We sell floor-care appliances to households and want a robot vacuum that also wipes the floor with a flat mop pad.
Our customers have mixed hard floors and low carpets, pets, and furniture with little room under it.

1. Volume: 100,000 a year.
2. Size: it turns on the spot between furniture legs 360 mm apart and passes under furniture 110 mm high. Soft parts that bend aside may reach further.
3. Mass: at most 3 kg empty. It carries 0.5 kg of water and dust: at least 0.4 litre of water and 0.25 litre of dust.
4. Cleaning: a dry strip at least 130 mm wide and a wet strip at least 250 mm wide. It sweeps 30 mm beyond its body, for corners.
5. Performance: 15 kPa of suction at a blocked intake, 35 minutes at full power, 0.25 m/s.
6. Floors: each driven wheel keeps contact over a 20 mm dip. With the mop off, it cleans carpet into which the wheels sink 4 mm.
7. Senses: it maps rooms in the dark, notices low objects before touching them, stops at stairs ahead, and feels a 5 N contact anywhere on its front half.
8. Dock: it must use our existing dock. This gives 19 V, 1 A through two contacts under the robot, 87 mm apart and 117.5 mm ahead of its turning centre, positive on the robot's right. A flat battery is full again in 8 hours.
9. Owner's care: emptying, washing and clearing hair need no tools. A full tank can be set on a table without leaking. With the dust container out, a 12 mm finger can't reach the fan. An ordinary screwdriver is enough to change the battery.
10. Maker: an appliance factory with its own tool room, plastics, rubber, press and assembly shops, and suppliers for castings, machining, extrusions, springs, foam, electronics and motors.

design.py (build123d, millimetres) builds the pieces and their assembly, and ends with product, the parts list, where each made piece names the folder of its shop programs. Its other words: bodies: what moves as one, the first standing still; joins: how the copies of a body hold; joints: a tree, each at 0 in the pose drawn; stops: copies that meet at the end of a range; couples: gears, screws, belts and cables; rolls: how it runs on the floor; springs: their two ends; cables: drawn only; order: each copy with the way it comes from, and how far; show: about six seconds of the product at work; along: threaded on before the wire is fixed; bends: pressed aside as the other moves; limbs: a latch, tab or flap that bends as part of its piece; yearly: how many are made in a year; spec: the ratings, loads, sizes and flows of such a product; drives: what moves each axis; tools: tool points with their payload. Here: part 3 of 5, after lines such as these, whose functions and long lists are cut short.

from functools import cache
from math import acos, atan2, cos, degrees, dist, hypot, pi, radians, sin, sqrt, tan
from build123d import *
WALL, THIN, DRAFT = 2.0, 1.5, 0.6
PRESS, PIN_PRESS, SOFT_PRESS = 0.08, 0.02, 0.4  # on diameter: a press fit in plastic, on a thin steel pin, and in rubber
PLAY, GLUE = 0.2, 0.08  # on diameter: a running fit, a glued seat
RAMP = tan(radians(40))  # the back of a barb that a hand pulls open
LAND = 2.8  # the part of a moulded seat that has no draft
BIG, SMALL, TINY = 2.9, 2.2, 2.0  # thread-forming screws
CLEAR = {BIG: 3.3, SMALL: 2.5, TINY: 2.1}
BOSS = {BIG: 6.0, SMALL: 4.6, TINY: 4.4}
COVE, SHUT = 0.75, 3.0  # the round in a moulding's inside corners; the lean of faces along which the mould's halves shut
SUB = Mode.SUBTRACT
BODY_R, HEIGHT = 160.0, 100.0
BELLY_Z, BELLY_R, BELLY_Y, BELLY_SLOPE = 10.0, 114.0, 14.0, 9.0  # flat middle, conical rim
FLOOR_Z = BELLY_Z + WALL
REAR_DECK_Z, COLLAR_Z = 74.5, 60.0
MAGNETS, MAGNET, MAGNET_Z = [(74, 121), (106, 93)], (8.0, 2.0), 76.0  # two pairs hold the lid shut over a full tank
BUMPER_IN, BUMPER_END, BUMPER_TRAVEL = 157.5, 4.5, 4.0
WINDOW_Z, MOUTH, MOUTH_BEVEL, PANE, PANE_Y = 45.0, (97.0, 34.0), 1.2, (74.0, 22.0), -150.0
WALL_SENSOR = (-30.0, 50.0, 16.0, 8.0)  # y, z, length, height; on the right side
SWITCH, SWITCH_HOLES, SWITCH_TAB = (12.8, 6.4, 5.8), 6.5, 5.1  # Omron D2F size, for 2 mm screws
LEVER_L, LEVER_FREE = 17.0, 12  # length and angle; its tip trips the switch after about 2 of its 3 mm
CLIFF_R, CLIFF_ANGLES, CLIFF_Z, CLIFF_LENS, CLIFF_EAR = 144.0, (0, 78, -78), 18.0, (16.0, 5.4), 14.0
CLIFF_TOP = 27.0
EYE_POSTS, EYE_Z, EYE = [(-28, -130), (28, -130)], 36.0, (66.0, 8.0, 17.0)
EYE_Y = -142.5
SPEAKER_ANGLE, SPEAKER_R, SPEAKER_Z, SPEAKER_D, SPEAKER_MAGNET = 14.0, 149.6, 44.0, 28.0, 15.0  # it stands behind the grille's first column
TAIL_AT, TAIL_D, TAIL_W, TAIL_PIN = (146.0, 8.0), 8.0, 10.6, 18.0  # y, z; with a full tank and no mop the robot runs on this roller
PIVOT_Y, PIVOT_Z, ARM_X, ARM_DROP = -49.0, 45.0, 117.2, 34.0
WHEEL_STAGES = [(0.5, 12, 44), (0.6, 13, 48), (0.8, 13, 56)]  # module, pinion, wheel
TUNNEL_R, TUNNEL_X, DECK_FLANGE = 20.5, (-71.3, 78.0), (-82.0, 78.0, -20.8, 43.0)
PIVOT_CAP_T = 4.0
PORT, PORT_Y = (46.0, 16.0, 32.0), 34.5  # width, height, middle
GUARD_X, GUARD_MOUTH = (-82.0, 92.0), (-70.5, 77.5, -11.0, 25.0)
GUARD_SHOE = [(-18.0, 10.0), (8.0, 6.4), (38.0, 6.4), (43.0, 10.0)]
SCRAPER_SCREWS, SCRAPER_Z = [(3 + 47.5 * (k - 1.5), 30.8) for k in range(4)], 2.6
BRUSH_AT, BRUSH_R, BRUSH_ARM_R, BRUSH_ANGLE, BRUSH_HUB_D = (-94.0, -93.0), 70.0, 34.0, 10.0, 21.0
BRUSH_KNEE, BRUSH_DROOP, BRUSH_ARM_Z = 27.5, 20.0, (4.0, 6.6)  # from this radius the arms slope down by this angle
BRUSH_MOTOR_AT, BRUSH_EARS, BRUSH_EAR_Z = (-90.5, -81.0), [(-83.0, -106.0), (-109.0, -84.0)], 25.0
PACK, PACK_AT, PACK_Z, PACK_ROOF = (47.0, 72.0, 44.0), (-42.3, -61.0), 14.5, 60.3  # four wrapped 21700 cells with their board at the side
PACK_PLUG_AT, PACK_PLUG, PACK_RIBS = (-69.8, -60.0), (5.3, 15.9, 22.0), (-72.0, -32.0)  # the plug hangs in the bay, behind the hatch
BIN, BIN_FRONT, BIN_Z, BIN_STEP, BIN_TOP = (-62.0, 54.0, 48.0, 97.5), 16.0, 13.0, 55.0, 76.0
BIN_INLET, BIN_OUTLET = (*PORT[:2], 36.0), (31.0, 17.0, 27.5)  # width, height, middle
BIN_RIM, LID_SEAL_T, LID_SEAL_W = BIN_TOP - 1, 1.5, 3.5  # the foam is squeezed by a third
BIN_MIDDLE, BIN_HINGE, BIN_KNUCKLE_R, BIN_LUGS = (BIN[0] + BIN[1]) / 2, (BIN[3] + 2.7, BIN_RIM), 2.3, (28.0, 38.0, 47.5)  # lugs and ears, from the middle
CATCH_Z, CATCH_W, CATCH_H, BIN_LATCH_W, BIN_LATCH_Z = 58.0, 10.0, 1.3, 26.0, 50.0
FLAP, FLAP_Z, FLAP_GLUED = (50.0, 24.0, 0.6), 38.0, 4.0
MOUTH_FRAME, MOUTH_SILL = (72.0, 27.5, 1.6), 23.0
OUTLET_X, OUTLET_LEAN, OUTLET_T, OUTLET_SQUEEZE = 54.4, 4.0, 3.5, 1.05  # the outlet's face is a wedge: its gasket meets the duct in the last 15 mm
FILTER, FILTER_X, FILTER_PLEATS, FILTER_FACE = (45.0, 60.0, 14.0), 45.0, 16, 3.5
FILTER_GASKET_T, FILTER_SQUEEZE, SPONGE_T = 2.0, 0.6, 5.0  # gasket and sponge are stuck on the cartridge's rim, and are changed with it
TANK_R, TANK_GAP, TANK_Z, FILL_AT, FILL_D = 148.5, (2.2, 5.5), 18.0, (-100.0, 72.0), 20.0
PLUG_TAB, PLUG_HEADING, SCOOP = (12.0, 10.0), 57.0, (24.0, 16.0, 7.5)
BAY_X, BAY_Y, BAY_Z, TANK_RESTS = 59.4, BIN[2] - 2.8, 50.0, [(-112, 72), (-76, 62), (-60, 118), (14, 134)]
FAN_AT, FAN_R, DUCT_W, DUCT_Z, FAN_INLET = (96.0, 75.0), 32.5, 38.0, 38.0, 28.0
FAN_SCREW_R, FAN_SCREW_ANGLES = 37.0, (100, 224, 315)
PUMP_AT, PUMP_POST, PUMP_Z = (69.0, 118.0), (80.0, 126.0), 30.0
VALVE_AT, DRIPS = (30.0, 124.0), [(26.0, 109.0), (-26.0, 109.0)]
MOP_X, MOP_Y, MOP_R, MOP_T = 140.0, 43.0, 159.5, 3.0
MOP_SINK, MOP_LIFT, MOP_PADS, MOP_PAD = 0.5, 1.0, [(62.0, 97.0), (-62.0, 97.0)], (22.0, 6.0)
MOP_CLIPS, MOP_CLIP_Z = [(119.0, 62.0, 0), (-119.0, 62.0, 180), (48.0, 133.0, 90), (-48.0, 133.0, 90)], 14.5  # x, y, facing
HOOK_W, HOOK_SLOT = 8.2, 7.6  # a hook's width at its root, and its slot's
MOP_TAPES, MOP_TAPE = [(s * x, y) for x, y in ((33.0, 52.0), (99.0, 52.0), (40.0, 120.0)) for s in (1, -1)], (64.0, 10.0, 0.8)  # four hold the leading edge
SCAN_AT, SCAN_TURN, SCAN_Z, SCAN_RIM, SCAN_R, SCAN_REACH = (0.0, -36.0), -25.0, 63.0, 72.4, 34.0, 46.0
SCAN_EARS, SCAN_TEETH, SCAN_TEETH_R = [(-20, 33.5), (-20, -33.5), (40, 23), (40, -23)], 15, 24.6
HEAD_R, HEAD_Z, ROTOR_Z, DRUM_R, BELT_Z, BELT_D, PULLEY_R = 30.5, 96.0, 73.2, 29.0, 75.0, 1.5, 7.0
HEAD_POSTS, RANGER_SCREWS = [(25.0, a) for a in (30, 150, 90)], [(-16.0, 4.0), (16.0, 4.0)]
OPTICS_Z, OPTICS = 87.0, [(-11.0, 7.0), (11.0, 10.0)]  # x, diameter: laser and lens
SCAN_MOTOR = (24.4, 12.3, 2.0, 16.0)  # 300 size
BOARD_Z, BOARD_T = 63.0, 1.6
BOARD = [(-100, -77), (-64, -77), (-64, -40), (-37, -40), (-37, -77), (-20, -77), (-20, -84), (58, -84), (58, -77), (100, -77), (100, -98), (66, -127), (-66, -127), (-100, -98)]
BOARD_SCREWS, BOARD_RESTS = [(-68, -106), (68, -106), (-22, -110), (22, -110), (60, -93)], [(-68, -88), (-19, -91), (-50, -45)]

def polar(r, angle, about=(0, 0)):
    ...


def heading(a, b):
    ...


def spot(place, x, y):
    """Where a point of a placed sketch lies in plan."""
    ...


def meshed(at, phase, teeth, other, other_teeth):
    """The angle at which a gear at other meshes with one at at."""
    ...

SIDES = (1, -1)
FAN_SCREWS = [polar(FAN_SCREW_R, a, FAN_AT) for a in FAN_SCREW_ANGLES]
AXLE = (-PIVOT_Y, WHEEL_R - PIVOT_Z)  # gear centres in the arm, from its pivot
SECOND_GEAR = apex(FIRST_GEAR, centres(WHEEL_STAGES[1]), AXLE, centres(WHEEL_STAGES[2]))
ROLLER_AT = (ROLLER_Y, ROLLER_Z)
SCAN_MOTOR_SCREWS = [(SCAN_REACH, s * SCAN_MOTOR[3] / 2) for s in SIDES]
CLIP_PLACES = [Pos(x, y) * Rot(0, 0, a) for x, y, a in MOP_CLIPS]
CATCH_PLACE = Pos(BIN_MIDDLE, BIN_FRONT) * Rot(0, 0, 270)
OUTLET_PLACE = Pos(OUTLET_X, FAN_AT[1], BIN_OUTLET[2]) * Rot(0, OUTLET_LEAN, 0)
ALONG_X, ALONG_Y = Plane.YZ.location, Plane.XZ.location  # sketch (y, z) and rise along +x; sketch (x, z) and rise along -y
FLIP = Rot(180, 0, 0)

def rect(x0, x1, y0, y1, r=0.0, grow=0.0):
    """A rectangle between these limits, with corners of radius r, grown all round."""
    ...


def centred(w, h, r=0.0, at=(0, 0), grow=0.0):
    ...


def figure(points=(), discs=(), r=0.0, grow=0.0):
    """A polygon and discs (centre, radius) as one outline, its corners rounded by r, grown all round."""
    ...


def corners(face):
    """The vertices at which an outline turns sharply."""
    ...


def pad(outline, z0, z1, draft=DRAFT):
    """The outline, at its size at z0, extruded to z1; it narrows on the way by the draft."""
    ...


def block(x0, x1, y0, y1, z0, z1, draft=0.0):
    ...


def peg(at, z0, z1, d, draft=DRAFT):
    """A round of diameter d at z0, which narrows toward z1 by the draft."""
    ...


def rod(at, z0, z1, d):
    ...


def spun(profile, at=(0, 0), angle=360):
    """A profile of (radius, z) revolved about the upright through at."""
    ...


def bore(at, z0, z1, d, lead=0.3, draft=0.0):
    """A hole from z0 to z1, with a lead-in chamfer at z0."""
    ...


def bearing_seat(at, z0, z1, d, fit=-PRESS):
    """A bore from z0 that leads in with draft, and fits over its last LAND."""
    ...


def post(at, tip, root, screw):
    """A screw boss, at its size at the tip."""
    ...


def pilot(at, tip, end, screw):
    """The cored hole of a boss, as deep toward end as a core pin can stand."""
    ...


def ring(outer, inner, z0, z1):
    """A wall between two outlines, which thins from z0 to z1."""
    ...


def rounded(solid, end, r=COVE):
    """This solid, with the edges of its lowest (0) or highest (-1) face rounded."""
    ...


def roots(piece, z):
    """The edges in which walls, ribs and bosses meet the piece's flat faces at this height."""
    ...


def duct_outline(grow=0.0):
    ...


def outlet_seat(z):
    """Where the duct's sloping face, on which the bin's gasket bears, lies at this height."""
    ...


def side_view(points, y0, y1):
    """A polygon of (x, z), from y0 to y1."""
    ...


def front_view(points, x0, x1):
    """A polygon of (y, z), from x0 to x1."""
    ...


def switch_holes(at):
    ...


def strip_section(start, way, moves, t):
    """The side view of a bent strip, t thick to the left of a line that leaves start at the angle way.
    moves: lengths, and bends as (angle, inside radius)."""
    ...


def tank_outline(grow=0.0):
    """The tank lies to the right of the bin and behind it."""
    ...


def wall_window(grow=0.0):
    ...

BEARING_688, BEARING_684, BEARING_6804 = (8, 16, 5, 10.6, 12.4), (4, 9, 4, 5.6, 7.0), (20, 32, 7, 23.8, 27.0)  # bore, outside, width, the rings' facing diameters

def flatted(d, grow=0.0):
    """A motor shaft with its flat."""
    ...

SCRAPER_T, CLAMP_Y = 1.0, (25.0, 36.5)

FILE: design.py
@cache
def make_scraper():
    rail, (y0, y1) = GUARD_SHOE[1][1], CLAMP_Y
    with BuildPart() as scraper:
        with BuildSketch(Plane.YZ.offset(GUARD_MOUTH[0] + 0.5)):
            Polygon((y1 - 0.5, rail), (y0 - 1.2, rail), (y0 - 4.5, 0.3), (y0 - 3.6, 0), (y0 - 0.6, rail - SCRAPER_T), (y1 - 0.5, rail - SCRAPER_T), align=None)
        extrude(amount=GUARD_MOUTH[1] - GUARD_MOUTH[0] - 1)
        add([rod(p, 0, FLOOR_Z, CLEAR[SMALL]) for p in SCRAPER_SCREWS], mode=SUB)
    return scraper.part


SCRAPER_SEAT = SCRAPER_Z + 1.8


@cache
def make_scraper_clamp():
    with BuildPart() as clamp:
        add(pad(rect(GUARD_MOUTH[0] - 1.5, GUARD_MOUTH[1] + 1.5, *CLAMP_Y, 0.8), GUARD_SHOE[1][1] - SCRAPER_T, SCRAPER_Z, 1.5))
        add([rod(p, SCRAPER_Z, SCRAPER_SEAT, 4.6) for p in SCRAPER_SCREWS] + [rod(p, 0, FLOOR_Z, CLEAR[SMALL]) for p in SCRAPER_SCREWS], mode=SUB)
    return clamp.part


def make_pivot_cap():
    with BuildPart() as cap:
        with BuildSketch():
            with Locations((0, 4.75)):
                RectangleRounded(2.8, 16.5, 1)
            Circle(3.3)
            Circle(CLEAR[BIG] / 2, mode=SUB)
        extrude(amount=PIVOT_CAP_T)
    return cap.part


# The mouth frame lies on the bay's drafted wall; its pieces are sketched in (x, z) and rise forward
MOUTH_PLACE = Pos(0, BAY_Y, 5) * Rot(-DRAFT, 0, 0) * Pos(0, 0, BIN_INLET[2] - 5) * ALONG_Y
NECK, COLLAR_LIP = 1.2, 3.05
LIP_PLACE = Pos(0, 0, -COLLAR_LIP) * Rot(2 * DRAFT, 0, 0)  # the lip ends parallel to the bin's wall, which leans the other way
FOLD, FOLD_WALL, FOLD_CREST = 8.0, 0.6, 0.6  # deep and thin, so that the housing floats under its own weight


def make_mouth_frame():  # holds the collar's fixed end
    w, h, t = MOUTH_FRAME
    with BuildPart() as frame:
        with BuildSketch():
            add(rect(-w / 2, w / 2, MOUTH_SILL - BIN_INLET[2], MOUTH_SILL - BIN_INLET[2] + h, 2))
            add(centred(*BIN_INLET[:2], 3, grow=NECK - SOFT_PRESS / 2), mode=SUB)
        extrude(amount=t)
    return frame.part


def collar_body(inside):
    """A cuff on the housing's port, a fold that takes up the float, a neck in the mouth frame and a lip that presses on the bin.
    inside: 0 for its outside, 1 for its passage."""
    t, cuff, drop = MOUTH_FRAME[2], MOUTH_PLACE.position.Y - PORT_Y, PORT[2] - BIN_INLET[2]
    # along the passage, how far above its end (negative is below), and how much larger than the port outside and inside
    crest = [((cuff + t + s * FOLD_CREST) / 2, drop / 2, FOLD, FOLD - FOLD_WALL) for s in ((0,) if inside else (1, -1))]
    stations = [(cuff + 4, drop, 2.6, 1.35), (cuff - 0.3, drop, 2.4, 1.3), *crest, (t + 0.2, 0, NECK, 0.1), (-0.2, 0, NECK, 0)]
    outline = lambda y, *grow: centred(*PORT[:2], 3, (0, y), grow[inside]).faces()[0].outer_wire()
    return Solid.make_loft([*(outline(*size).moved(Pos(0, 0, z)) for z, *size in stations), outline(0, 4.2, 3.1).moved(LIP_PLACE)], True)


@cache
def make_suction_collar():  # soft silicone, 30 Shore A
    with BuildPart() as collar:
        add(collar_body(0))
        add(collar_body(1), mode=SUB)
    return collar.part


# ---- Side brush, about its axis. The bristles point 9 below the floor and are drawn as it bends them
BRUSH_Z, BRUSH_SOCKET, BRUSH_SQUARE, BRUSH_BEAD = (4.2, 8.2, 13.0), 6.6, 4.5, (9.0, 0.3)  # bead: height, depth
TUFT, TUFT_ROOT, TUFT_STIFF = (5.2, 1.0), BRUSH_ARM_R - 5, 6.0
TUFT_Z = sum(BRUSH_ARM_Z) / 2 - (TUFT_ROOT - BRUSH_KNEE) * tan(radians(BRUSH_DROOP))


def tuft_place(k):
    return Rot(0, 0, 120 * k) * Pos(TUFT_ROOT, 0, TUFT_Z) * Rot(0, BRUSH_DROOP, 0)


def make_bristle_tuft(free=False):
    (w, t), droop, length = TUFT, radians(BRUSH_DROOP), BRUSH_R - TUFT_ROOT + 0.6
    bend_r = (TUFT_Z - TUFT_STIFF * sin(droop) - t / 2) / (1 - cos(droop)) - t / 2
    moves = [length] if free else [TUFT_STIFF, (BRUSH_DROOP, bend_r), length - TUFT_STIFF - bend_r * droop]
    with BuildPart() as tuft:
        add(pad(strip_section((0, -t / 2), 0, moves, t), -w, w, 0).moved(ALONG_Y))
        with BuildSketch():
            Polygon((0, 0.8 - w / 2), (TUFT_STIFF, 0.8 - w / 2), (length, -w / 2 - 0.4), (length, w / 2 + 0.4), (TUFT_STIFF, w / 2 - 0.8), (0, w / 2 - 0.8), align=None)
        extrude(amount=length / 2, both=True, mode=Mode.INTERSECT)
    return tuft.part


def brush_square(play, end):
    """The shaft's square with its groove, or with play the socket and its snap bead."""
    z, depth = BRUSH_BEAD
    stations = [(BRUSH_Z[2], 0), (z + 0.9, 0), (z + 0.3, -depth - play), (z - 0.3, -depth - play), (z - 0.7, 0), (end, 0)]
    return Solid.make_loft([centred(BRUSH_SQUARE, BRUSH_SQUARE, 0.6, grow=play + g).faces()[0].outer_wire().moved(Pos(0, 0, h)) for h, g in stations], True)


@cache
def make_side_brush():
    z0, z1, z2 = BRUSH_Z
    r, (under, over), fall = BRUSH_HUB_D / 2, BRUSH_ARM_Z, (BRUSH_ARM_R - BRUSH_KNEE) * tan(radians(BRUSH_DROOP))
    with BuildPart() as brush:
        with BuildSketch(Plane.XZ):
            with BuildLine():
                ThreePointArc((0, z0), (r * 0.6, z0 + 0.8), (r, z1 - 0.8))
                Polyline((r, z1 - 0.8), (r, z1), (r - 1.6, z1), (r - 3.2, z0 + 3), (4.8, z0 + 2.4), (4.6, z2), (0, z2), (0, z0))
            make_face()
        revolve()
        side = figure([(r - 3, z0 + 1.5), (r + 4, under), (BRUSH_KNEE, under), (BRUSH_ARM_R, under - fall), (BRUSH_ARM_R, over - fall), (BRUSH_KNEE, over), (r + 4, over), (r, z1 - 1.0), (r - 3, z1 - 1.0)])
        add([pad(side, -2.8, 2.8, 0).moved(Rot(0, 0, 120 * k) * ALONG_Y) for k in range(3)])
        add([brush_square(0.075, BRUSH_SOCKET), *(make_bristle_tuft().moved(tuft_place(k)) for k in range(3))], mode=SUB)
    return brush.part


# ---- Air and water
def bin_body(inset):
    """The bin from outside, or its room; it reaches forward over the roller."""
    x0, x1, y0, y1 = BIN
    step = rounded(block(-BODY_R, BODY_R, 0, y0 + inset, BIN_STEP + inset, 0, -DRAFT), -1, COVE + inset)
    body = (pad(rect(x0, x1, BIN_FRONT, y1, 4, -inset), BIN_TOP, BIN_Z + inset) - step).solid()
    if inset == THIN:  # the room's corners along the step
        body = body.fillet(COVE, body.edges().filter_by(Axis.X).sort_by(Axis.Y)[:2].sort_by(Axis.Z)[:1])
    return body.solid().chamfer(1.5 - inset * 0.6, None, body.edges().group_by(Axis.Z)[0])  # leads it into its bay


def bin_ports(reach=3.0):
    (w, h, z), (w2, h2, z2) = BIN_INLET, BIN_OUTLET
    return [pad(centred(w, h, 3, (0, z), 0.6), -BIN[2] + 1, -BIN[2] - reach, 10).moved(ALONG_Y), pad(centred(w2, h2, 3, (FAN_AT[1], z2)), BAY_X, BIN[1] - reach, 0).moved(ALONG_X)]


def outlet_outline():
    return centred(BIN_OUTLET[0] + 10, BIN_OUTLET[1] + 10, 3)


def bin_knuckles(x0, x1, web):
    """The hinge's round and its web, on both sides of the bin's middle."""
    return [pad(figure(web, [(BIN_HINGE, BIN_KNUCKLE_R)]), BIN_MIDDLE + s * x0, BIN_MIDDLE + s * x1, 0).moved(ALONG_X) for s in SIDES]


def bin_hinge_holes(x0, x1, d):
    return [rod(BIN_HINGE, BIN_MIDDLE + s * x0, BIN_MIDDLE + s * x1, d).moved(ALONG_X) for s in SIDES]


FILTER_Y, FILTER_Z = (BIN[2] + BIN[3]) / 2, BIN_RIM - FILTER[1]
FILTER_SEAT, SPONGE_STOP = FILTER_X + FILTER_GASKET_T - FILTER_SQUEEZE, FILTER_X - FILTER[2] - SPONGE_T + 2


def catch_flanks(z):
    """The room of the lid's catch, from the rim down to z."""
    return block(-2, 6, 0.3 - CATCH_W / 2, CATCH_W / 2 - 0.3, BIN_RIM, z, SHUT).moved(CATCH_PLACE)


@cache
def make_dust_bin():
    (y, z), r = BIN_HINGE, BIN_KNUCKLE_R
    with BuildPart() as dust_bin:
        add([bin_body(0), pad(outlet_outline(), 0, -3.2, 0).moved(OUTLET_PLACE * ALONG_X)])
        add(bin_body(THIN), mode=SUB)
        # filter and sponge slide down between ribs, and the sponge presses the filter's gasket on a seat that runs round both sides and the floor
        ribs = [block(x, x + 2.2, wall - 4.5, wall + 4.5, FILTER_Z - 1, BIN_TOP, DRAFT) for x in (FILTER_SEAT, SPONGE_STOP - 2.2) for wall in (BIN[2] + THIN, BIN[3] - THIN)]
        ribs += [block(FILTER_SEAT, FILTER_SEAT + 2.2, BIN[2], BIN[3], FILTER_Z - 1, FILTER_Z + FILTER_FACE + 0.5, DRAFT), block(SPONGE_STOP - 1, FILTER_SEAT + 1, BIN[2], BIN[3], BIN_Z, FILTER_Z)]
        ribs += [block(SPONGE_STOP - 1, BIN[1], BIN[2], BIN[2] + 1.8, BIN_STEP - 1, BIN_TOP, DRAFT)]  # closes the step beside them
        add([rib & bin_body(THIN / 2) for rib in ribs])
        wedge = figure([(-0.6, BIN_RIM), (0, BIN_RIM), (CATCH_H, CATCH_Z + 1), (CATCH_H, CATCH_Z), (-0.6, CATCH_Z)])  # the lid's latch catches under this
        add(pad(wedge, -CATCH_W, CATCH_W, 0).moved(CATCH_PLACE * ALONG_Y) & catch_flanks(CATCH_Z))
        add(bin_ports() + [block(-BODY_R, BODY_R, 0, BODY_R, BIN_RIM, HEIGHT)], mode=SUB)
        add(bin_knuckles(*BIN_LUGS[:2], [(BIN[3] - 1, z - r), (y, z - r), (y, z), (BIN[3] - 1, z)]))
        add(bin_hinge_holes(BIN_LUGS[0] + 0.9, BIN_LUGS[1], 2 - PIN_PRESS), mode=SUB)
    return dust_bin.part


FLAP_PLACE = Pos(0, BIN[2] + THIN, BIN_STEP + THIN) * Rot(DRAFT, 0, 0) * Pos(0, FLAP[2], FLAP_Z - BIN_STEP - THIN) * ALONG_Y


def make_inlet_flap():
    """It hangs inside the inlet from its glued top edge: the air lifts it, and it falls shut when the blower stops."""
    with BuildPart() as flap:
        with BuildSketch():
            RectangleRounded(*FLAP[:2], 3)
        extrude(amount=FLAP[2])
    return flap.part


GRIPS, LATCH_ROOT = [(-34.0, 56.0), (6.0, 56.0)], 0.5


def catch_window(reach=2.0):
    return block(-1, reach, -CATCH_W / 2, CATCH_W / 2, CATCH_Z, BIN_RIM)

def seal_window(inset=0.0):
    """The opening of the lid's seal, which covers the bin's rim and the whole top of the filter."""
    w = LID_SEAL_W + inset
    x0, x1, y0, y1, x, y = BIN[0] + w, BIN[1] - w, BIN_FRONT + w, BIN[3] - w, SPONGE_STOP - 2 - w, BIN[2] + 1 - w
    return [(x0, y0), (x1, y0), (x1, y), (x, y), (x, y1), (x0, y1)]


def make_lid_seal():
    with BuildPart() as seal:
        with BuildSketch():
            add(rect(BIN[0], BIN[1], BIN_FRONT + LATCH_ROOT, BIN[3], 4))
            add(figure(seal_window(), r=1), mode=SUB)
        extrude(amount=LID_SEAL_T)
    return seal.part


@cache
def make_bin_lid():
    x0, x1, _, y1 = BIN
    with BuildPart() as lid:
        add(pad(rect(x0, x1, BIN_FRONT, y1, 4), BIN_TOP, BIN_TOP + THIN, 0))
        add(ring(figure(seal_window(0.8), r=2.5), figure(seal_window(0.8), r=2.5, grow=-THIN), BIN_TOP, BIN_TOP - 4))  # stiffens the plate along its seal
        add([rounded(pad(centred(16, 30, 6, p, THIN), BIN_TOP, BIN_TOP - 10, 3), 0, COVE + THIN) for p in GRIPS])
        fillet(roots(lid, BIN_TOP), COVE)
        half = BIN_LATCH_W / 2  # the latch's end stands clear under the bin's step, where a fingertip hooks it
        latch = block(-1, 1.9, -half, half, BIN_TOP, BIN_TOP + THIN) + block(-1, 1.9, -half, half, BIN_TOP, BIN_LATCH_Z, DRAFT)
        latch -= [rounded(block(-5, 0.1, -BIN_LATCH_W, BIN_LATCH_W, BIN_TOP, 0, -DRAFT), -1, LATCH_ROOT), catch_window()]
        (y, z), top = BIN_HINGE, BIN_TOP + THIN
        add([latch.moved(CATCH_PLACE), *bin_knuckles(BIN_LUGS[1] + 0.3, BIN_LUGS[2], [(y1 - 1, BIN_TOP), (y, BIN_TOP), (y, z + BIN_KNUCKLE_R), (y1 - 1, top)])])
        add(bin_hinge_holes(*BIN_LUGS[1:], 2 + PLAY), mode=SUB)
        add([rounded(pad(centred(16, 30, 6, p), BIN_TOP + THIN, BIN_TOP - 10 + THIN, 3), 0) for p in GRIPS], mode=SUB)
    return lid.part


def make_filter_sponge():
    with BuildPart() as sponge:
        with BuildSketch():
            RectangleRounded(*FILTER[:2], 1)
        extrude(amount=SPONGE_T)
    return sponge.part


def make_filter_gasket():
    with BuildPart() as gasket:
        with BuildSketch():
            RectangleRounded(*FILTER[:2], 1)
            RectangleRounded(FILTER[0] - 2 * FILTER_FACE, FILTER[1] - 2 * FILTER_FACE, 1, mode=SUB)
        extrude(amount=FILTER_GASKET_T)
    return gasket.part


GASKET_T = 3.0


def make_outlet_gasket():
    with BuildPart() as gasket:
        with BuildSketch():
            add(outlet_outline())
            RectangleRounded(*BIN_OUTLET[:2], 3, mode=SUB)
        extrude(amount=OUTLET_T)
    return gasket.part


def make_fan_gasket():
    with BuildPart() as gasket:
        with BuildSketch():
            Circle(FAN_INLET / 2 + 6)
            Circle(FAN_INLET / 2, mode=SUB)
        extrude(amount=GASKET_T)
    return gasket.part


FAN_Z = DUCT_Z + WALL + 2.1


@cache
def make_duct_cover():
    x, top, lip = outlet_seat(DUCT_Z), DUCT_Z + WALL, DUCT_Z + 4.5
    with BuildPart() as cover:
        with BuildSketch(Plane.XY.offset(DUCT_Z)):
            add([duct_outline(2.2), figure([polar(FAN_SCREW_R + 1.5, a, FAN_AT) for a in FAN_SCREW_ANGLES]), rect(BAY_X - 0.5, BAY_X + 1.7, BIN[2], BIN[3] + 4)])
            with Locations(*FAN_SCREWS):
                Circle(4.2)
        extrude(amount=WALL)
        add([peg(p, top, FAN_Z, BOSS[BIG] + 0.4, 2) for p in FAN_SCREWS])
        # the gasket's seat goes on up this wall, and ends in a ramp
        wall = side_view([(x, DUCT_Z), (outlet_seat(lip), lip), (BAY_X, lip + 5), (BAY_X + 0.2, COLLAR_Z - 1), (BAY_X + 3, COLLAR_Z - 1), (BAY_X + 3, DUCT_Z)], 0, BODY_R)
        add(wall & block(BIN[1], BAY_X + 1.7, BIN[2], BIN[3] + 4, DUCT_Z, COLLAR_Z, DRAFT))
        add([rod(FAN_AT, DUCT_Z, top, FAN_INLET)] + [peg(p, DUCT_Z, FAN_Z, CLEAR[BIG], -1) for p in FAN_SCREWS], mode=SUB)
        bar = block(-FAN_INLET / 2, FAN_INLET / 2, 4.2, 5.4, DUCT_Z, top)  # a grid keeps fingers from the impeller when the bin is out
        add([bar.moved(Pos(*FAN_AT) * Rot(0, 0, a)) for a in range(0, 360, 90)])
    return cover.part


VALVE_D, VALVE_FLOOR, O_RING, O_RING_Z = 8.0, FLOOR_Z + 1, (6.0, 1.0), TANK_Z + 1.3
SPIGOT_Z, POPPET_RECESS, POPPET_LIFT = VALVE_FLOOR + 1.6, 0.4, 1.4  # shut, the stem ends inside the spigot, so that the tank can be set down full
POPPET_Z, SEAT_PIN = SPIGOT_Z + POPPET_RECESS + POPPET_LIFT, (2.4, 10.0)  # the pin that lifts it: diameter at its foot, and taper


@cache
def make_water_tank():
    with BuildPart() as tank:
        add(pad(tank_outline(), BIN_TOP, TANK_Z))
        add(rounded(pad(tank_outline(-THIN), BIN_TOP, TANK_Z + THIN), 0), mode=SUB)
        add(rod(VALVE_AT, TANK_Z, TANK_Z + 3, VALVE_D + 3))
        add(bore(VALVE_AT, TANK_Z, TANK_Z + 3, VALVE_D), mode=SUB)
    return tank.part


TANK_GRIPS = [(-30.0, 122.0), (6.0, 122.0)]


PLUG_PLACE, PLUG_SEAT = Pos(*FILL_AT) * Rot(0, 0, PLUG_HEADING), BIN_TOP + THIN - 2.5


def tank_hollows(grow, z0):
    """The two grips, and the scoop in which a finger gets under the plug's tab."""
    top, (length, width, depth) = BIN_TOP + THIN, SCOOP
    scoop = pad(centred(length, width, 6, (FILL_D / 2 + 4 + length / 2, 0), grow), z0, top - depth - grow, 3)
    channel = pad(rect(FILL_D / 2 + 1, FILL_D, -PLUG_TAB[1] / 2 - 0.5, PLUG_TAB[1] / 2 + 0.5, 0, grow), z0, PLUG_SEAT - grow, 0)
    return [pad(centred(14, 22, 5, p, grow), z0, top - 8 - grow, 3) for p in TANK_GRIPS] + [(scoop + channel).moved(PLUG_PLACE)]


@cache
def make_tank_top():
    top = BIN_TOP + THIN
    with BuildPart() as cover:
        add(pad(tank_outline(), BIN_TOP, top, 0))
        add(pad(tank_outline(-THIN - 0.15), BIN_TOP, BIN_TOP - 1.5, 0) - pad(tank_outline(-THIN - 1.2), BIN_TOP, BIN_TOP - 1.5, 0))  # tongue that locates the weld
        add([rod(FILL_AT, BIN_TOP, BIN_TOP - 3, FILL_D + 11), *tank_hollows(THIN, BIN_TOP)])
        add([rod(FILL_AT, top, PLUG_SEAT, FILL_D + 8), rod(FILL_AT, top, BIN_TOP - 3, FILL_D), *tank_hollows(0, top)], mode=SUB)
    return cover.part


def make_tank_plug():
    seat, r, (length, width) = PLUG_SEAT, (FILL_D + SOFT_PRESS) / 2, PLUG_TAB
    with BuildPart() as plug:
        with BuildSketch(Plane.XZ):
            Polygon((0.65, seat + 2), (r + 2.8, seat + 2), (r + 2.8, seat), (r, seat), (r, seat - 3.5), (r - 0.8, seat - 5), (r - 2, seat - 5), (r - 2.2, seat), (0.65, seat), align=None)  # vented
        revolve()
        add(pad(rect(0.7 * r, r + 2.8 + length, -width / 2, width / 2, 4), seat, seat + 2, 0))  # the tab by which it peels out
    return plug.part


# ---- Mop
MOP_TOP, MOP_RIM, MOP_BARB = MOP_T + 1.6, BELLY_Z - MOP_LIFT - 0.2, MOP_CLIP_Z + MOP_SINK


def mop_outline(inset=0.0):
    with BuildSketch() as sketch:
        Circle(MOP_R - inset)
        add(rect(inset - MOP_X, MOP_X - inset, MOP_Y + inset, BODY_R), mode=Mode.INTERSECT)
        fillet(corners(sketch.face()), 6 - inset)
    return sketch.sketch


def make_mop_cloth():
    with BuildPart() as cloth:
        extrude(mop_outline(), amount=MOP_T)
    return cloth.part


def hook_half(z):
    return HOOK_W / 2 - (z - MOP_TOP) * tan(radians(SHUT))


def mop_hook():
    """A barb with a ramp each way, whose tip tapers to find the slot."""
    root, z = MOP_TOP - 0.5, MOP_BARB
    side = side_view([(-0.6, root), (0.7, root), (0.65, z - 0.15 * RAMP), (1.4, z + 0.6 * RAMP), (1.4, z + 0.7), (0.2, z + 1.8), (-0.45, z + 1.8)], -5, 5)
    flank = [(hook_half(root), root), (hook_half(z + 0.6), z + 0.6), (hook_half(z + 0.6) - 1.2, z + 1.8)]
    return side & front_view(flank + [(-y, h) for y, h in flank[::-1]], -2, 2)


def hook_window(back, top):
    """The room under a barb, from the plate's underside up to top. Its sides run on in the hook's flanks."""
    front = lambda z: 2.0 + (MOP_BARB - z) * tan(radians(SHUT))
    flank = [(hook_half(z), z) for z in (MOP_T, top)]
    return side_view([(back, MOP_T), (front(MOP_T), MOP_T), (front(top), top), (back, top)], -5, 5) & front_view(flank + [(-y, z) for y, z in flank[::-1]], 0, 4)


@cache
def make_mop_plate():
    z0, top, (y, _) = MOP_T, MOP_TOP, TAIL_AT
    with BuildPart() as plate:
        add(pad(mop_outline(2.5), MOP_RIM, z0, 3))
        add(pad(mop_outline(4), MOP_RIM, top, 3), mode=SUB)
        # ribs that stiffen it and stop its lift, cups under the nozzles, beds of the tapes and hooks
        add([block(-84, 84, v - 0.6, v + 0.6, top - 0.5, BELLY_Z - MOP_LIFT, DRAFT) for v in (60, 84)] + [block(x - 0.6, x + 0.6, 60, 113, top - 0.5, BELLY_Z - MOP_LIFT, DRAFT) for x in (-12, 12)])
        add([peg(p, top - 0.5, MOP_RIM, 9) for p in DRIPS] + [pad(centred(*MOP_TAPE[:2], 2, p, 1.2), top - 0.5, top + MOP_TAPE[2], 0) for p in MOP_TAPES])
        add([mop_hook().moved(place) for place in CLIP_PLACES])
        add([peg(p, BELLY_Z, z0, 6.4) for p in DRIPS] + [hook_window(0.7, top + 1).moved(place) for place in CLIP_PLACES], mode=SUB)
        add([pad(centred(*MOP_TAPE[:2], 2, p, 0.2), z0, z0 + MOP_TAPE[2], 0) for p in MOP_TAPES] + [pad(centred(TAIL_PIN + 4, TAIL_D + 2, 2, (0, y)), z0, top, 0)], mode=SUB)
    return plate.part


def make_mop_pad():
    with BuildPart() as cushion:
        Cylinder(MOP_PAD[0] / 2, MOP_PAD[1], align=(Align.CENTER, Align.CENTER, Align.MIN))
    return cushion.part


# ---- Laser scanner, about its axis, the motor on +x
SCAN_FLOOR = SCAN_Z + 1.6
SCAN_SEAT = SCAN_FLOOR + 1.0


def scanner_outline(grow=0.0):
    lobe = 15.0
    lean = degrees(acos((SCAN_R - lobe) / SCAN_REACH))
    hull = [polar(SCAN_R + grow, -lean), polar(lobe + grow, -lean, (SCAN_REACH, 0)), polar(lobe + grow, lean, (SCAN_REACH, 0)), polar(SCAN_R + grow, lean)]
    return Face(Wire([Edge.make_line(*hull[:2]), Edge.make_three_point_arc(hull[1], (SCAN_REACH + lobe + grow, 0), hull[2]), Edge.make_line(*hull[2:]), Edge.make_three_point_arc(hull[3], (-SCAN_R - grow, 0), hull[0])]))


@cache
def make_scanner_base():
    _, outside, _, _, shoulder = BEARING_6804
    pitch = 360 / SCAN_TEETH
    with BuildPart() as base:
        add(pad(scanner_outline(), SCAN_RIM, SCAN_Z))
        add([pad(centred(7, 12, 3.4, (0, -2.5)), SCAN_RIM - 1.8, SCAN_RIM, 0).moved(Pos(*p) * Rot(0, 0, heading((0, 0), p) - 90 if p[0] < 0 else 90 - 90 * (1 if p[1] > 0 else -1))) for p in SCAN_EARS])
        add(pad(scanner_outline(-1.6), SCAN_RIM, SCAN_FLOOR), mode=SUB)
        add(peg((0, 0), SCAN_FLOOR, SCAN_RIM, outside + 4, 1.5))
        fillet(roots(base, SCAN_FLOOR), COVE)
        tooth = lambda span: pad(figure([polar(SCAN_TEETH_R + u, a) for u, a in ((-0.6, 0), (0.6, 0), (0.6, span), (-0.6, span))]), SCAN_FLOOR, SCAN_FLOOR + 5, 1)
        add([tooth(pitch / (2 if k else 4)).moved(Rot(0, 0, k * pitch)) for k in range(SCAN_TEETH)])  # the narrow one is the index
        add([bearing_seat((0, 0), SCAN_RIM, SCAN_SEAT, outside, GLUE), rod((0, 0), SCAN_SEAT, SCAN_FLOOR, shoulder + 1), rod((0, 0), SCAN_Z, SCAN_FLOOR, 12 + GLUE), rod((SCAN_REACH, 0), SCAN_Z, SCAN_FLOOR, 6.4)], mode=SUB)
        add([rod(p, SCAN_Z, SCAN_FLOOR, 2.3) for p in SCAN_MOTOR_SCREWS] + [rod(p, SCAN_Z, SCAN_RIM, CLEAR[SMALL]) for p in SCAN_EARS], mode=SUB)
    return base.part


ROTOR_FLOOR, HOOD_FOOT, POST_Z, RANGER_Z = ROTOR_Z + 1.5, BELT_Z + 1.2, HEAD_Z - 4, ROTOR_Z + 6
FORK_AT = 270


@cache
def make_scanner_rotor():
    inside, _, width, collar, _ = BEARING_6804
    r, top = (inside - GLUE) / 2, SCAN_SEAT + width
    with BuildPart() as rotor:
        with BuildSketch(Plane.XZ):
            Polygon((8.3, SCAN_SEAT), (r - 0.4, SCAN_SEAT), (r - 0.1, SCAN_SEAT + 0.5), (r, top - LAND), (r, top), (collar / 2 - 0.3, top), (collar / 2 - 0.3, ROTOR_Z), (HEAD_R, ROTOR_Z), (HEAD_R, ROTOR_Z + 0.8), (DRUM_R, ROTOR_Z + 1.1),
                    (DRUM_R, HOOD_FOOT), (DRUM_R - 0.2, HOOD_FOOT + 2), (DRUM_R - 1.5, HOOD_FOOT + 2), (DRUM_R - 1.6, ROTOR_FLOOR), (8.5, ROTOR_FLOOR), align=None)
        revolve()
        fillet(roots(rotor, ROTOR_FLOOR), COVE)
        add([post(polar(*p), POST_Z, ROTOR_FLOOR - 0.5, SMALL) for p in HEAD_POSTS] + [post(p, RANGER_Z, ROTOR_FLOOR - 0.5, SMALL) for p in RANGER_SCREWS])
        add([pilot(polar(*p), POST_Z, ROTOR_FLOOR, SMALL) for p in HEAD_POSTS] + [pilot(p, RANGER_Z, ROTOR_Z, SMALL) for p in RANGER_SCREWS], mode=SUB)
        add(block(SCAN_TEETH_R - 4, SCAN_TEETH_R + 2.7, -2.6, 2.6, ROTOR_Z, ROTOR_FLOOR + COVE).moved(Rot(0, 0, FORK_AT)), mode=SUB)
    return rotor.part


def optics_holes(grow=0.0):
    return [rod((x, OPTICS_Z), 15, HEAD_R + 30, d + grow).moved(ALONG_Y) for x, d in OPTICS]


@cache
def make_scanner_hood():
    with BuildPart() as hood:
        with BuildSketch(Plane.XZ):
            Polygon((0, HEAD_Z), (HEAD_R - 1.2, HEAD_Z), (HEAD_R - 0.2, HEAD_Z - 1), (HEAD_R, HOOD_FOOT), (DRUM_R + 0.1, HOOD_FOOT), (DRUM_R - 0.2, HEAD_Z - THIN), (0, HEAD_Z - THIN), align=None)
        revolve()
        fillet(roots(hood, HEAD_Z - THIN), COVE)
        add([peg(polar(*p), HEAD_Z - 1, POST_Z, 7.4) for p in HEAD_POSTS])
        add([rod(polar(*p), HEAD_Z, POST_Z + THIN, 4.8) for p in HEAD_POSTS] + [rod(polar(*p), HEAD_Z, POST_Z, CLEAR[SMALL]) for p in HEAD_POSTS] + optics_holes(), mode=SUB)
    return hood.part


PULLEY_Z = SCAN_FLOOR + 3


def make_scanner_pulley():
    with BuildPart() as pulley:
        with BuildSketch(Plane.XZ):
            Polygon((0, PULLEY_Z), (2.4, PULLEY_Z), (2.5, BELT_Z - 1.9), (PULLEY_R + 1.2, BELT_Z - 1.8), (PULLEY_R + 1.2, BELT_Z - 1.1), (PULLEY_R, BELT_Z - 0.8), (PULLEY_R, BELT_Z + 0.8), (PULLEY_R + 1.2, BELT_Z + 1.1),
                    (PULLEY_R + 1.2, BELT_Z + 1.8), (0, BELT_Z + 1.8), align=None)
        revolve()
        add(pad(flatted(SCAN_MOTOR[2], -PIN_PRESS / 2), PULLEY_Z, BELT_Z + 2, 0), mode=SUB)
    return pulley.part


def make_scanner_belt():
    big, small = DRUM_R + BELT_D / 2, PULLEY_R + BELT_D / 2
    lean, motor = degrees(acos((big - small) / SCAN_REACH)), (SCAN_REACH, 0)
    with BuildPart() as belt:
        with BuildLine() as path:
            ThreePointArc(polar(big, lean), (-big, 0), polar(big, -lean))
            Line(polar(big, -lean), polar(small, -lean, motor))
            ThreePointArc(polar(small, -lean, motor), (SCAN_REACH + small, 0), polar(small, lean, motor))
            Line(polar(small, lean, motor), polar(big, lean))
        with BuildSketch(Plane(path.line @ 0, z_dir=path.line % 0)):
            Circle(BELT_D / 2)
        sweep()
    return belt.part


def make_main_board():
    with BuildPart() as board:
        with BuildSketch():
            add(figure(BOARD, r=2))
            with Locations(*BOARD_SCREWS):
                Circle(1.35, mode=SUB)
            with Locations(*(spot(socket_place(ref), *p) for ref in POWER for p in power_clips(SOCKETS[ref][0]))):
                Circle(POWER_CLIP_D / 2, mode=SUB)
        extrude(amount=BOARD_T)
    return board.part


# ---- Bought parts
def make_screw(d, length, head_d, head_h, point):
    """A pan head with a cross recess; point: how long its tip tapers."""
    with BuildPart() as screw:
        with BuildSketch(Plane.XZ):
            tip = 0.1 * d if point > d / 2 else d / 2 - point
            Polygon((0, -length), (tip, -length), (d / 2, point - length), (d / 2, 0), (head_d / 2, 0), (head_d / 2, 0.55 * head_h), (0.33 * head_d, head_h), (0, head_h), align=None)
        revolve()
        with BuildSketch(Plane.XY.offset(head_h)):
            Rectangle(0.52 * head_d, 0.12 * head_d)
            Rectangle(0.12 * head_d, 0.52 * head_d)
        extrude(amount=-0.5 * head_h, mode=SUB)
    return screw.part


def make_tapping_screw(d, length):
    return make_screw(d, length, 1.9 * d, 0.83 * d, 0.8 * d)


def make_pin(d, length, knurl=0.0):
    """knurl: how far its lower end is fluted, to bite into plastic."""
    with BuildPart() as pin:
        Cylinder(d / 2, length, align=(Align.CENTER, Align.CENTER, Align.MIN))
        chamfer(pin.edges().filter_by(GeomType.CIRCLE), d / 10)
        if knurl:
            with BuildSketch():
                with PolarLocations(d / 2, 10):
                    Rectangle(d / 12, d / 12, rotation=45)
            extrude(amount=knurl, mode=SUB)
    return pin.part


def make_ring(inside, outside, width):
    with BuildPart() as race:
        with BuildSketch():
            Circle(outside / 2)
            Circle(inside / 2, mode=SUB)
        extrude(amount=width)
    return race.part


def make_bearing(size):
    """Inner and outer ring."""
    inside, outside, width, inner, _ = size
    return make_ring(inside, inner, width), make_ring(inner + 0.1, outside, width)


def make_e_clip():
    with BuildPart() as clip:
        with BuildSketch():
            Circle(3.5)
            Circle(1.6, mode=SUB)
            Polygon((0, -1.3), (4, -1.5), (4, 1.5), (0, 1.3), align=None, mode=SUB)
        extrude(amount=0.6)
    return clip.part


def make_motor(size, boss_d, thread, tail=0.0):
    """A can motor: its face is z = 0. tail: the room for a Hall board behind it."""
    d, length, shaft, holes = size
    with BuildPart() as motor:
        add(spun([(0, THIN), (boss_d / 2, THIN), (boss_d / 2, 0), (d / 2 - 0.8, 0), (d / 2, -0.8), (d / 2, 0.5 - length), (d / 2 - 0.5, -length), (4, -length), (4, -length - 1.4), (0, -length - 1.4)]))
        if tail:
            add([rod((0, 0), -length - 1.4, -length - 2.6, d - 2), block(-5, 5, 7, 10.5, -length - 2.6, -length - 6.5)])
        else:
            add([block(s * (d / 2 - 3) - 0.25, s * (d / 2 - 3) + 0.25, -1.4, 1.4, -length, -length - 3.5) for s in SIDES])
        add([rod((0, 0), THIN, -length - 3, shaft + 0.1), rod((0, 0), -4.5, 3 - length, d * 0.64)] + [rod((s * holes / 2, 0), 0, -4, thread) for s in SIDES], mode=SUB)
    return motor.part


def make_motor_rotor(size, reach, magnet=0.0):
    d, length, shaft, _ = size
    with BuildPart() as rotor:
        add([rod((0, 0), THIN + 0.2, -length - (5.2 if magnet else 1.2), shaft), pad(flatted(shaft), THIN + 0.2, reach, 0), rod((0, 0), -4.6, 3.1 - length, d * 0.6)])
        if magnet:
            add(rod((0, 0), -length - 3.2, -length - 5.7, magnet))
    return rotor.part


BRUSH_CASE_Z, BRUSH_TAB_Z, BRUSH_TABS = (18.0, 28.0), 49.0, [(BRUSH_MOTOR_AT[0] + s * 8, BRUSH_MOTOR_AT[1]) for s in SIDES]


def make_brush_gearmotor():
    z0, z1 = BRUSH_CASE_Z
    ears = [pad(figure([polar(3.6, heading(BRUSH_AT, p) + s * 90, q) for q, s in ((BRUSH_AT, -1), (p, -1), (p, 1), (BRUSH_AT, 1))], [(p, 3.6)]), BRUSH_EAR_Z, BRUSH_EAR_Z + WALL, 0) for p in BRUSH_EARS]
    with BuildPart() as unit:
        add([pad(figure(discs=[(BRUSH_AT, 9), (BRUSH_MOTOR_AT, 13.2)]), z0, z1, 0), *ears, rod(BRUSH_MOTOR_AT, z1, z1 + 18.4, 24.4), rod(BRUSH_MOTOR_AT, z1, z1 + 19.8, 7)])
        add([block(x - 0.2, x + 0.2, y - 1.2, y + 1.2, z1 + 18, BRUSH_TAB_Z) for x, y in BRUSH_TABS])
        add([rod(BRUSH_AT, z0, z0 + 7, 6.1), rod(BRUSH_AT, z0 + 2, z0 + 5, 12)] + [rod(p, z0, z1, CLEAR[BIG]) for p in BRUSH_EARS], mode=SUB)
    return unit.part


def make_brush_output():
    z0 = BRUSH_CASE_Z[0]
    with BuildPart() as shaft:
        add([rod((0, 0), BRUSH_Z[2], z0 + 6.8, 6), rod((0, 0), z0 + 2.1, z0 + 4.9, 11.6), brush_square(0, BRUSH_SOCKET + 0.4)])
    return shaft.part


def make_blower():
    z0, z1 = FAN_Z, FAN_Z + 15
    with BuildPart() as blower:
        add([spun([(0, z0), (FAN_R - 3, z0), (FAN_R, z0 + 3), (FAN_R, z1 - 3), (FAN_R - 3, z1), (19, z1), (18, z1 + 6), (0, z1 + 6)]), block(0, 40, -22, 0, z0 + 1, z1 - 1)])
        add([rod(polar(FAN_SCREW_R, a), z0, z0 + WALL, 8.4) for a in FAN_SCREW_ANGLES] + [block(26, FAN_SCREW_R, -4.2, 4.2, z0, z0 + WALL).moved(Rot(0, 0, a)) for a in FAN_SCREW_ANGLES])
        add([block(-15, 15, -15, 15, z1 + 6, z1 + 7.6), block(-6, 6, -15, -9, z1 + 7.6, z1 + 12), rod((0, 0), z1 + 7.6, z1 + 10, 9)])  # driver board, its socket, bearing tube
        add([rod((0, 0), z0, z0 + 3, FAN_INLET), rod((0, 0), z0 + 2, z1 - 2, 2 * FAN_R - 5), block(0, 41, -20.5, -1.5, z0 + 2.5, z1 - 2.5), rod((0, 0), z0, z1 + 8, 3.1), rod((0, 0), z1 + 0.5, z1 + 4.5, 16)], mode=SUB)
        add([rod(polar(FAN_SCREW_R, a), z0, z1, CLEAR[BIG]) for a in FAN_SCREW_ANGLES] + [rod(polar(FAN_SCREW_R, a), z0 + WALL, z1, 7) for a in FAN_SCREW_ANGLES], mode=SUB)
    return blower.part


def make_impeller():
    z0, z1, r = FAN_Z + 3, FAN_Z + 12.2, FAN_R - 7
    blade = Face(Wire([Edge.make_three_point_arc(polar(11, 0), polar(18, 26), polar(r, 42)), Edge.make_line(polar(r, 42), polar(r, 45)), Edge.make_three_point_arc(polar(r, 45), polar(18, 30), polar(11, 6)), Edge.make_line(polar(11, 6), polar(11, 0))]))
    with BuildPart() as impeller:
        add([rod((0, 0), z1 - 1.2, z1, 2 * r + 0.4), rod((0, 0), z1 - 5, FAN_Z + 22.6, 3), rod((0, 0), FAN_Z + 15.6, FAN_Z + 19.4, 15)])
        add([pad(blade, z0, z1 - 1, 0).moved(Rot(0, 0, a)) for a in range(0, 360, 40)])
    return impeller.part


PUMP_PORTS, PUMP_PORT_Z, PUMP_TAB_Z, WATER_Z = (-3.0, 3.0), 16.0, PUMP_Z + 27, 15.0


def make_pump():
    """A diaphragm pump standing on its head; both barbs point to -x."""
    ear = (PUMP_POST[0] - PUMP_AT[0], PUMP_POST[1] - PUMP_AT[1])
    with BuildPart() as pump:
        add([pad(centred(15, 15, 3), 16, PUMP_Z + 4, 0), rod((0, 0), PUMP_Z + 4, PUMP_Z + 24, 15), block(-1, dist(ear, (0, 0)), -3.4, 3.4, PUMP_Z, PUMP_Z + WALL).moved(Rot(0, 0, heading((0, 0), ear))), rod(ear, PUMP_Z, PUMP_Z + WALL, 6.8)])
        add([block(-7.5, -2, -5, 5, PUMP_PORT_Z - 1.6, 17), *(rod((y, PUMP_PORT_Z), -7, -12, 2.8).moved(ALONG_X) for y in PUMP_PORTS)])
        add([block(s * 4 - 0.2, s * 4 + 0.2, -1, 1, PUMP_Z + 24, PUMP_TAB_Z) for s in SIDES])
        add(rod(ear, PUMP_Z, PUMP_Z + WALL, CLEAR[BIG]), mode=SUB)
    return pump.part


def make_tank_valve():
    """Two fingers hang from the top of its cage and snap over the boss in the tank's floor; an O-ring in its neck seals the bore. The seat's pin holds its poppet open."""
    r, groove, z, tip = VALVE_D / 2 - 0.06, VALVE_D / 2 - 0.8 * O_RING[1], O_RING_Z, SPIGOT_Z
    sill, ledge, cage = z + 1.1, TANK_Z + 3.2, r - 0.9  # the barbs spring out just above the boss
    root, top = ledge + 5, ledge + 6
    fingers = block(-5, 5, -1.2, 1.2, ledge, top)
    with BuildPart() as valve:
        add(spun([(1.4, tip), (2.2, tip), (2.5, tip + 0.6), (2.5, TANK_Z - 0.6), (5, TANK_Z - 0.6), (5, TANK_Z), (r, TANK_Z), (r, z - 0.65), (groove, z - 0.65), (groove, z + 0.65), (r, z + 0.65),
                  (r, root), (r - 0.4, top), (cage, top), (cage, sill), (2.4, sill), (2.4, TANK_Z + 1), (1.4, TANK_Z + 1)]))
        add(spun([(cage, ledge), (r + 0.45, ledge), (r, ledge + 2.5), (cage, ledge + 2.5)]) & fingers)
        add([block(-5, 5, -1.8, 1.8, sill, root) - fingers, block(-0.8, 0.8, -5, 5, sill, root)], mode=SUB)
        add([rod((0, 0), POPPET_Z, TANK_Z + 1 + POPPET_LIFT, 1.2), rod((0, 0), TANK_Z + 1 + POPPET_LIFT, TANK_Z + 1.8 + POPPET_LIFT, 3.4), block(-0.3, 0.3, -2, 2, TANK_Z - 1.5, TANK_Z)])
    return valve.part


def make_o_ring():
    with BuildPart() as seal:
        Torus(sum(O_RING) / 2, O_RING[1] / 2)
    return seal.part


def make_valve_seat():
    """A lip seals on the valve's spigot, and a pin lifts the poppet; a chamber leads round the spigot to the barb."""
    with BuildPart() as seat:
        add([rod((0, 0), FLOOR_Z, TANK_Z - 0.8, 13.1 + SOFT_PRESS), rod((0, WATER_Z), 0, 12, 2.8).moved(ALONG_X)])
        add([rod((0, 0), VALVE_FLOOR, TANK_Z, 5 - SOFT_PRESS), rod((0, 0), VALVE_FLOOR, WATER_Z + 1, 7), rod((0, WATER_Z), 0, 12, 1.6).moved(ALONG_X)], mode=SUB)
        add(peg((0, 0), VALVE_FLOOR, POPPET_Z, *SEAT_PIN))
    return seat.part


def make_drip_nozzle(through):
    """A barbed elbow, or a tee, whose soft stem snaps down through the floor like a grommet."""
    with BuildPart() as nozzle:
        add([spun([(0, BELLY_Z - 1.6), (1.6, BELLY_Z - 1.6), (2.4, BELLY_Z), (2, BELLY_Z), (2, FLOOR_Z), (0, FLOOR_Z)]), rod((0, 0), FLOOR_Z, WATER_Z + 2, 6), rod((0, WATER_Z), -8 if through else 0, 8, 2.8).moved(ALONG_X)])
        add([rod((0, 0), BELLY_Z - 2, WATER_Z, 1.2), block(-3, 3, -0.45, 0.45, BELLY_Z - 2, FLOOR_Z - 0.6), rod((0, WATER_Z), -8 if through else -0.6, 8, 1.6).moved(ALONG_X)], mode=SUB)
    return nozzle.part


def make_box(w, d, h, r):
    with BuildPart() as box:
        with BuildSketch():
            RectangleRounded(w, d, r)
        extrude(amount=h)
    return box.part


def make_battery():
    with BuildPart() as pack:
        with BuildSketch(Plane.XZ):
            with Locations((0, PACK[2] / 2)):
                RectangleRounded(PACK[0], PACK[2], 10.5)
        extrude(amount=PACK[1] / 2, both=True)
    return pack.part


def make_battery_connector():
    """A panel receptacle, with a flange above the bay's roof and two ears under it, and the pack's latching plug."""
    (w, l, h), top = PACK_PLUG, PACK_ROOF + 1.8
    ear = figure([(l / 2 - 0.5, PACK_ROOF), (l / 2 + 0.6, PACK_ROOF), (l / 2, PACK_ROOF - 3), (l / 2 - 0.5, PACK_ROOF - 3)])
    with BuildPart() as connector:
        add([pad(centred(w, l), top, top - h, 0), pad(centred(w, l, grow=1), top, top + 1, 0), *(pad(ear, -1.5, 1.5, 0).moved(Rot(0, 0, a) * ALONG_X) for a in (0, 180))])
    return connector.part


def make_magnet():
    with BuildPart() as magnet:
        Cylinder(MAGNET[0] / 2, MAGNET[1], align=(Align.CENTER, Align.CENTER, Align.MIN))
    return magnet.part


def make_filter():
    w, h, t = FILTER
    pleats = [(-w / 2 + 1.5 + k * (w - 3) / (2 * FILTER_PLEATS), 0.5 + (t - 3.2) * (k % 2)) for k in range(2 * FILTER_PLEATS + 1)]
    with BuildPart() as cartridge:
        with BuildSketch():
            Rectangle(w, h)
            Rectangle(w - 4, h - 4, mode=SUB)
        extrude(amount=t)
        add(pad(figure(pleats + [(x, z + 2.2) for x, z in pleats[::-1]]), 1 - h / 2, h / 2 - 1, 0).moved(ALONG_Y))
    return cartridge.part


def make_cliff_sensor():
    """An infrared pair behind a flush lens, with an ear."""
    with BuildPart() as sensor:
        add([pad(centred(*CLIFF_LENS, 1.5), CLIFF_Z, CLIFF_Z + 2, 0), pad(centred(*CLIFF_LENS, 1.5, grow=0.7), CLIFF_Z + 2, CLIFF_TOP + 2.2, 0), pad(rect(0, CLIFF_EAR + 2.6, -2.6, 2.6, 2), CLIFF_TOP, CLIFF_TOP + THIN, 0)])
        add(rod((CLIFF_EAR, 0), CLIFF_TOP, CLIFF_TOP + THIN, CLEAR[SMALL]), mode=SUB)
    return sensor.part


def make_object_sensor():
    """Two line lasers, an infrared imager and the dock receivers."""
    w, d, h = EYE
    with BuildPart() as sensor:
        add([pad(rect(-w / 2, w / 2, EYE_Y, EYE_Y + d, 2), EYE_Z, EYE_Z + h, 0), *(pad(rect(x - 3.4, x + 3.4, EYE_Y + 1, y + 3.4, 3), EYE_Z, EYE_Z + WALL, 0) for x, y in EYE_POSTS)])
        add([rod((x, WINDOW_Z), -EYE_Y, -EYE_Y - 2, d).moved(ALONG_Y) for x, d in ((-26, 6), (-12, 4), (0, 9), (12, 4), (26, 6))] + [rod(p, EYE_Z, EYE_Z + WALL, CLEAR[BIG]) for p in EYE_POSTS], mode=SUB)
    return sensor.part


def make_wall_sensor():
    face = -sqrt(BUMPER_IN ** 2 - (abs(WALL_SENSOR[0]) + WALL_SENSOR[2] / 2) ** 2) - 1.2
    with BuildPart() as sensor:
        add([pad(wall_window(), face, face + 3.5, 0).moved(ALONG_X), pad(wall_window(1.5), face + 2.2, face + 8, 0).moved(ALONG_X)])
    return sensor.part


def make_microswitch():
    """It lies on its side; the plunger faces -y."""
    with BuildPart() as switch:
        add(pad(centred(*SWITCH[:2], 0.4), 0, SWITCH[2], 0))
        add([block(x - 0.2, x + 0.2, 0, SWITCH[1] / 2 + 3.2, SWITCH[2] / 2 - 0.6, SWITCH[2] / 2 + 0.6) for x in (-SWITCH_TAB, 0, SWITCH_TAB)])
        add([rod(p, 0, SWITCH[2], CLEAR[TINY]) for p in switch_holes((0, 0))] + [make_switch_lever()], mode=SUB)
    return switch.part


def make_switch_lever():
    y, root = -SWITCH[1] / 2, 4.0
    with BuildPart() as lever:
        add(pad(strip_section((-SWITCH[0] / 2 + 1, y + root), -90, [root + 0.2, (90 - LEVER_FREE, 0.2), LEVER_L], 0.2), 1, SWITCH[2] - 1, 0))
    return lever.part


def make_speaker():
    with BuildPart() as speaker:
        add(spun([(0, 0), (SPEAKER_D / 2, 0), (SPEAKER_D / 2, 3), (SPEAKER_D / 2 - 1.5, 3), (5, 1.5), (0, 2.4)]))
        add(rod((0, 0), 0, -2.5, SPEAKER_MAGNET))
    return speaker.part


def make_ranger():
    """The scanner's turning electronics: laser, lens and sensor, the fork that reads the teeth, and the coil that feeds them."""
    z = RANGER_Z
    with BuildPart() as ranger:
        add([rod((0, 0), z, z + 1.2, 41), block(-17, 17, -16, -2, z + 1.2, OPTICS_Z + 5.5), *(rod((x, OPTICS_Z), 15, 23.5, d - 1.5).moved(ALONG_Y) for x, d in OPTICS), make_ring(13.4, 16, 12).moved(Pos(0, 0, z - 12))])
        add([block(18, SCAN_TEETH_R + 2.4, -2.3, 2.3, z, z + 1.2).moved(Rot(0, 0, FORK_AT)), block(SCAN_TEETH_R - 3.6, SCAN_TEETH_R + 2.4, -2.3, 2.3, SCAN_FLOOR + 2.5, z).moved(Rot(0, 0, FORK_AT))])
        add([block(SCAN_TEETH_R - 1.4, SCAN_TEETH_R + 1.2, -3, 3, SCAN_FLOOR, SCAN_FLOOR + 6).moved(Rot(0, 0, FORK_AT))] + [rod(p, z, z + 2, CLEAR[SMALL]) for p in RANGER_SCREWS], mode=SUB)
    return ranger.part

def make_scanner_link():
    """The fixed coil and the light receiver, on their board."""
    with BuildPart() as link:
        add([rod((0, 0), SCAN_Z, ROTOR_Z, 12), rod((0, 0), SCAN_Z - 1.2, SCAN_Z, 22), block(-6, 6, -9, -3, SCAN_Z - 5, SCAN_Z - 1.2)])
    return link.part


def make_socket(ways, series):
    """A side-entry header of this series with its keyed plug; the wires leave toward -y."""
    pitch, cheeks, front, back, h = SERIES[series]
    w, end = pitch * ways + cheeks, front + PLUG_OUT
    with BuildPart() as socket:
        add([block(-w / 2, w / 2, -front, back, 0, h), block(1 - w / 2, w / 2 - 1, -end, -front, 0.6, h - 0.5), block(-1, 1, -end, -front, h - 0.5, h)])
    return socket.part


def power_clips(ways):
    return [(s * (1.5 * ways + 0.65), -0.35) for s in SIDES]


def make_power_socket(ways):
    """A side-entry Molex Micro-Fit 3.0 header with its latching plug; the wires leave toward -y."""
    w = 3 * ways + 3.65
    with BuildPart() as socket:
        add([block(-w / 2, w / 2, -4.9, 4.9, 0, 4.4), block(1.4 - w / 2, w / 2 - 1.4, -POWER_PLUG_END, -4.9, 0.2, 4.4), block(-1.7, 1.7, -11, -2, 4.4, 6.8)])
        add([rod(p, 0, -BOARD_T - 0.6, POWER_CLIP_D - 0.2) for p in power_clips(ways)])  # soldered into the board
    return socket.part


# ---- Places
SOCKET_INSET, WIRE_Z = 0.9, BOARD_Z + BOARD_T + 2.8
PLUG_OUT, POWER_PITCH, POWER_PLUG_END, POWER_CLIP_D, POWER = 2.0, 3.0, 12.6, 2.4, ("J1", "J5", "J7")
# JST's and Molex's side-entry headers: pitch, width beside the contacts, front, back and height
SERIES = {"PH": (2.0, 3.9, 4.4, 1.6, 5.5), "GH": (1.25, 3.25, 2.45, 1.6, 4.25), "ZH": (1.5, 3.0, 4.0, 2.0, 3.7), "ZE": (1.5, 4.5, 5.5, 2.0, 5.8), "CLIK-Mate": (2.0, 4.0, 5.15, 1.8, 6.9)}
# Each two-wire job has a series of its own, so that no plug fits a socket where it does harm; the other small sockets are PH
KEYED = {"J6": "GH", "J13": "ZH", "J14": "ZH", "J15": "ZE", "J16": "CLIK-Mate"}
# Reference: ways, the board's edge (from that corner of BOARD to the next), and how far along it
SOCKETS = {
    "J1": (5, 2, 13.5),  # battery
    "J2": (8, 0, 21), "J3": (8, 8, 21),  # right and left wheel, each with its drop switch
    "J4": (5, 6, 11), "J5": (2, 6, 29), "J6": (2, 6, 46), "J7": (4, 6, 66), "J8": (2, 8, 5.4),  # scanner, roller, speaker, blower, pump
    "J9": (3, 9, 9), "J10": (3, 11, 86), "J11": (3, 13, 12), "J12": (3, 12, 33),  # left, front and right cliff sensor, wall sensor
    "J13": (2, 10, 34), "J14": (2, 12, 10.7), "J15": (2, 12, 21.5),  # left and right bumper switch, side brush
    "J16": (2, 11, 46), "J17": (4, 11, 66),  # charging pads, object sensor
}


def socket_series(ref):
    return KEYED.get(ref, "PH")


def socket_front(ref):
    return SERIES[socket_series(ref)][2]


def socket_place(ref):
    """On the board, its wires leaving square to the edge."""
    _, edge, along = SOCKETS[ref]
    way = heading(BOARD[edge], BOARD[(edge + 1) % len(BOARD)])
    return Pos(*polar(SOCKET_INSET + socket_front(ref), way - 90, polar(along, way, BOARD[edge]))) * Rot(0, 0, way + 180)


def socket_name(ref):
    kind = "Power socket" if ref in POWER else f"{KEYED[ref]} socket" if ref in KEYED else "Socket"
    return f"{kind} {SOCKETS[ref][0]}-way"


def socket_copy(ref):
    return f"{socket_name(ref)}-{[r for r in SOCKETS if socket_name(r) == socket_name(ref)].index(ref) + 1}"


def on_arm(side, at=(0, 0), z=0.0, turn=0.0):
    """A place in the left (1) or right (-1) swing arm, z outboard."""
    return Pos(side * ARM_X, PIVOT_Y, PIVOT_Z) * ALONG_X * Pos(*at, side * z) * Rot(0, 0, turn) * (Location() if side > 0 else FLIP)


def on_case(at=(0, 0), z=0.0, turn=0.0):
    return Pos(TUNNEL_X[1], 0, 0) * ALONG_X * Pos(*at, z) * Rot(0, 0, turn)


def on_roller(x, turn=0.0):
    return Pos(x, *ROLLER_AT) * ALONG_X * Rot(0, 0, turn)


def screws(points, z, up=False):
    return [Pos(*p, z) * (FLIP if up else Location()) for p in points]


SECOND_PHASE = meshed(AXLE, 0, WHEEL_STAGES[2][2], SECOND_GEAR, WHEEL_STAGES[2][1])
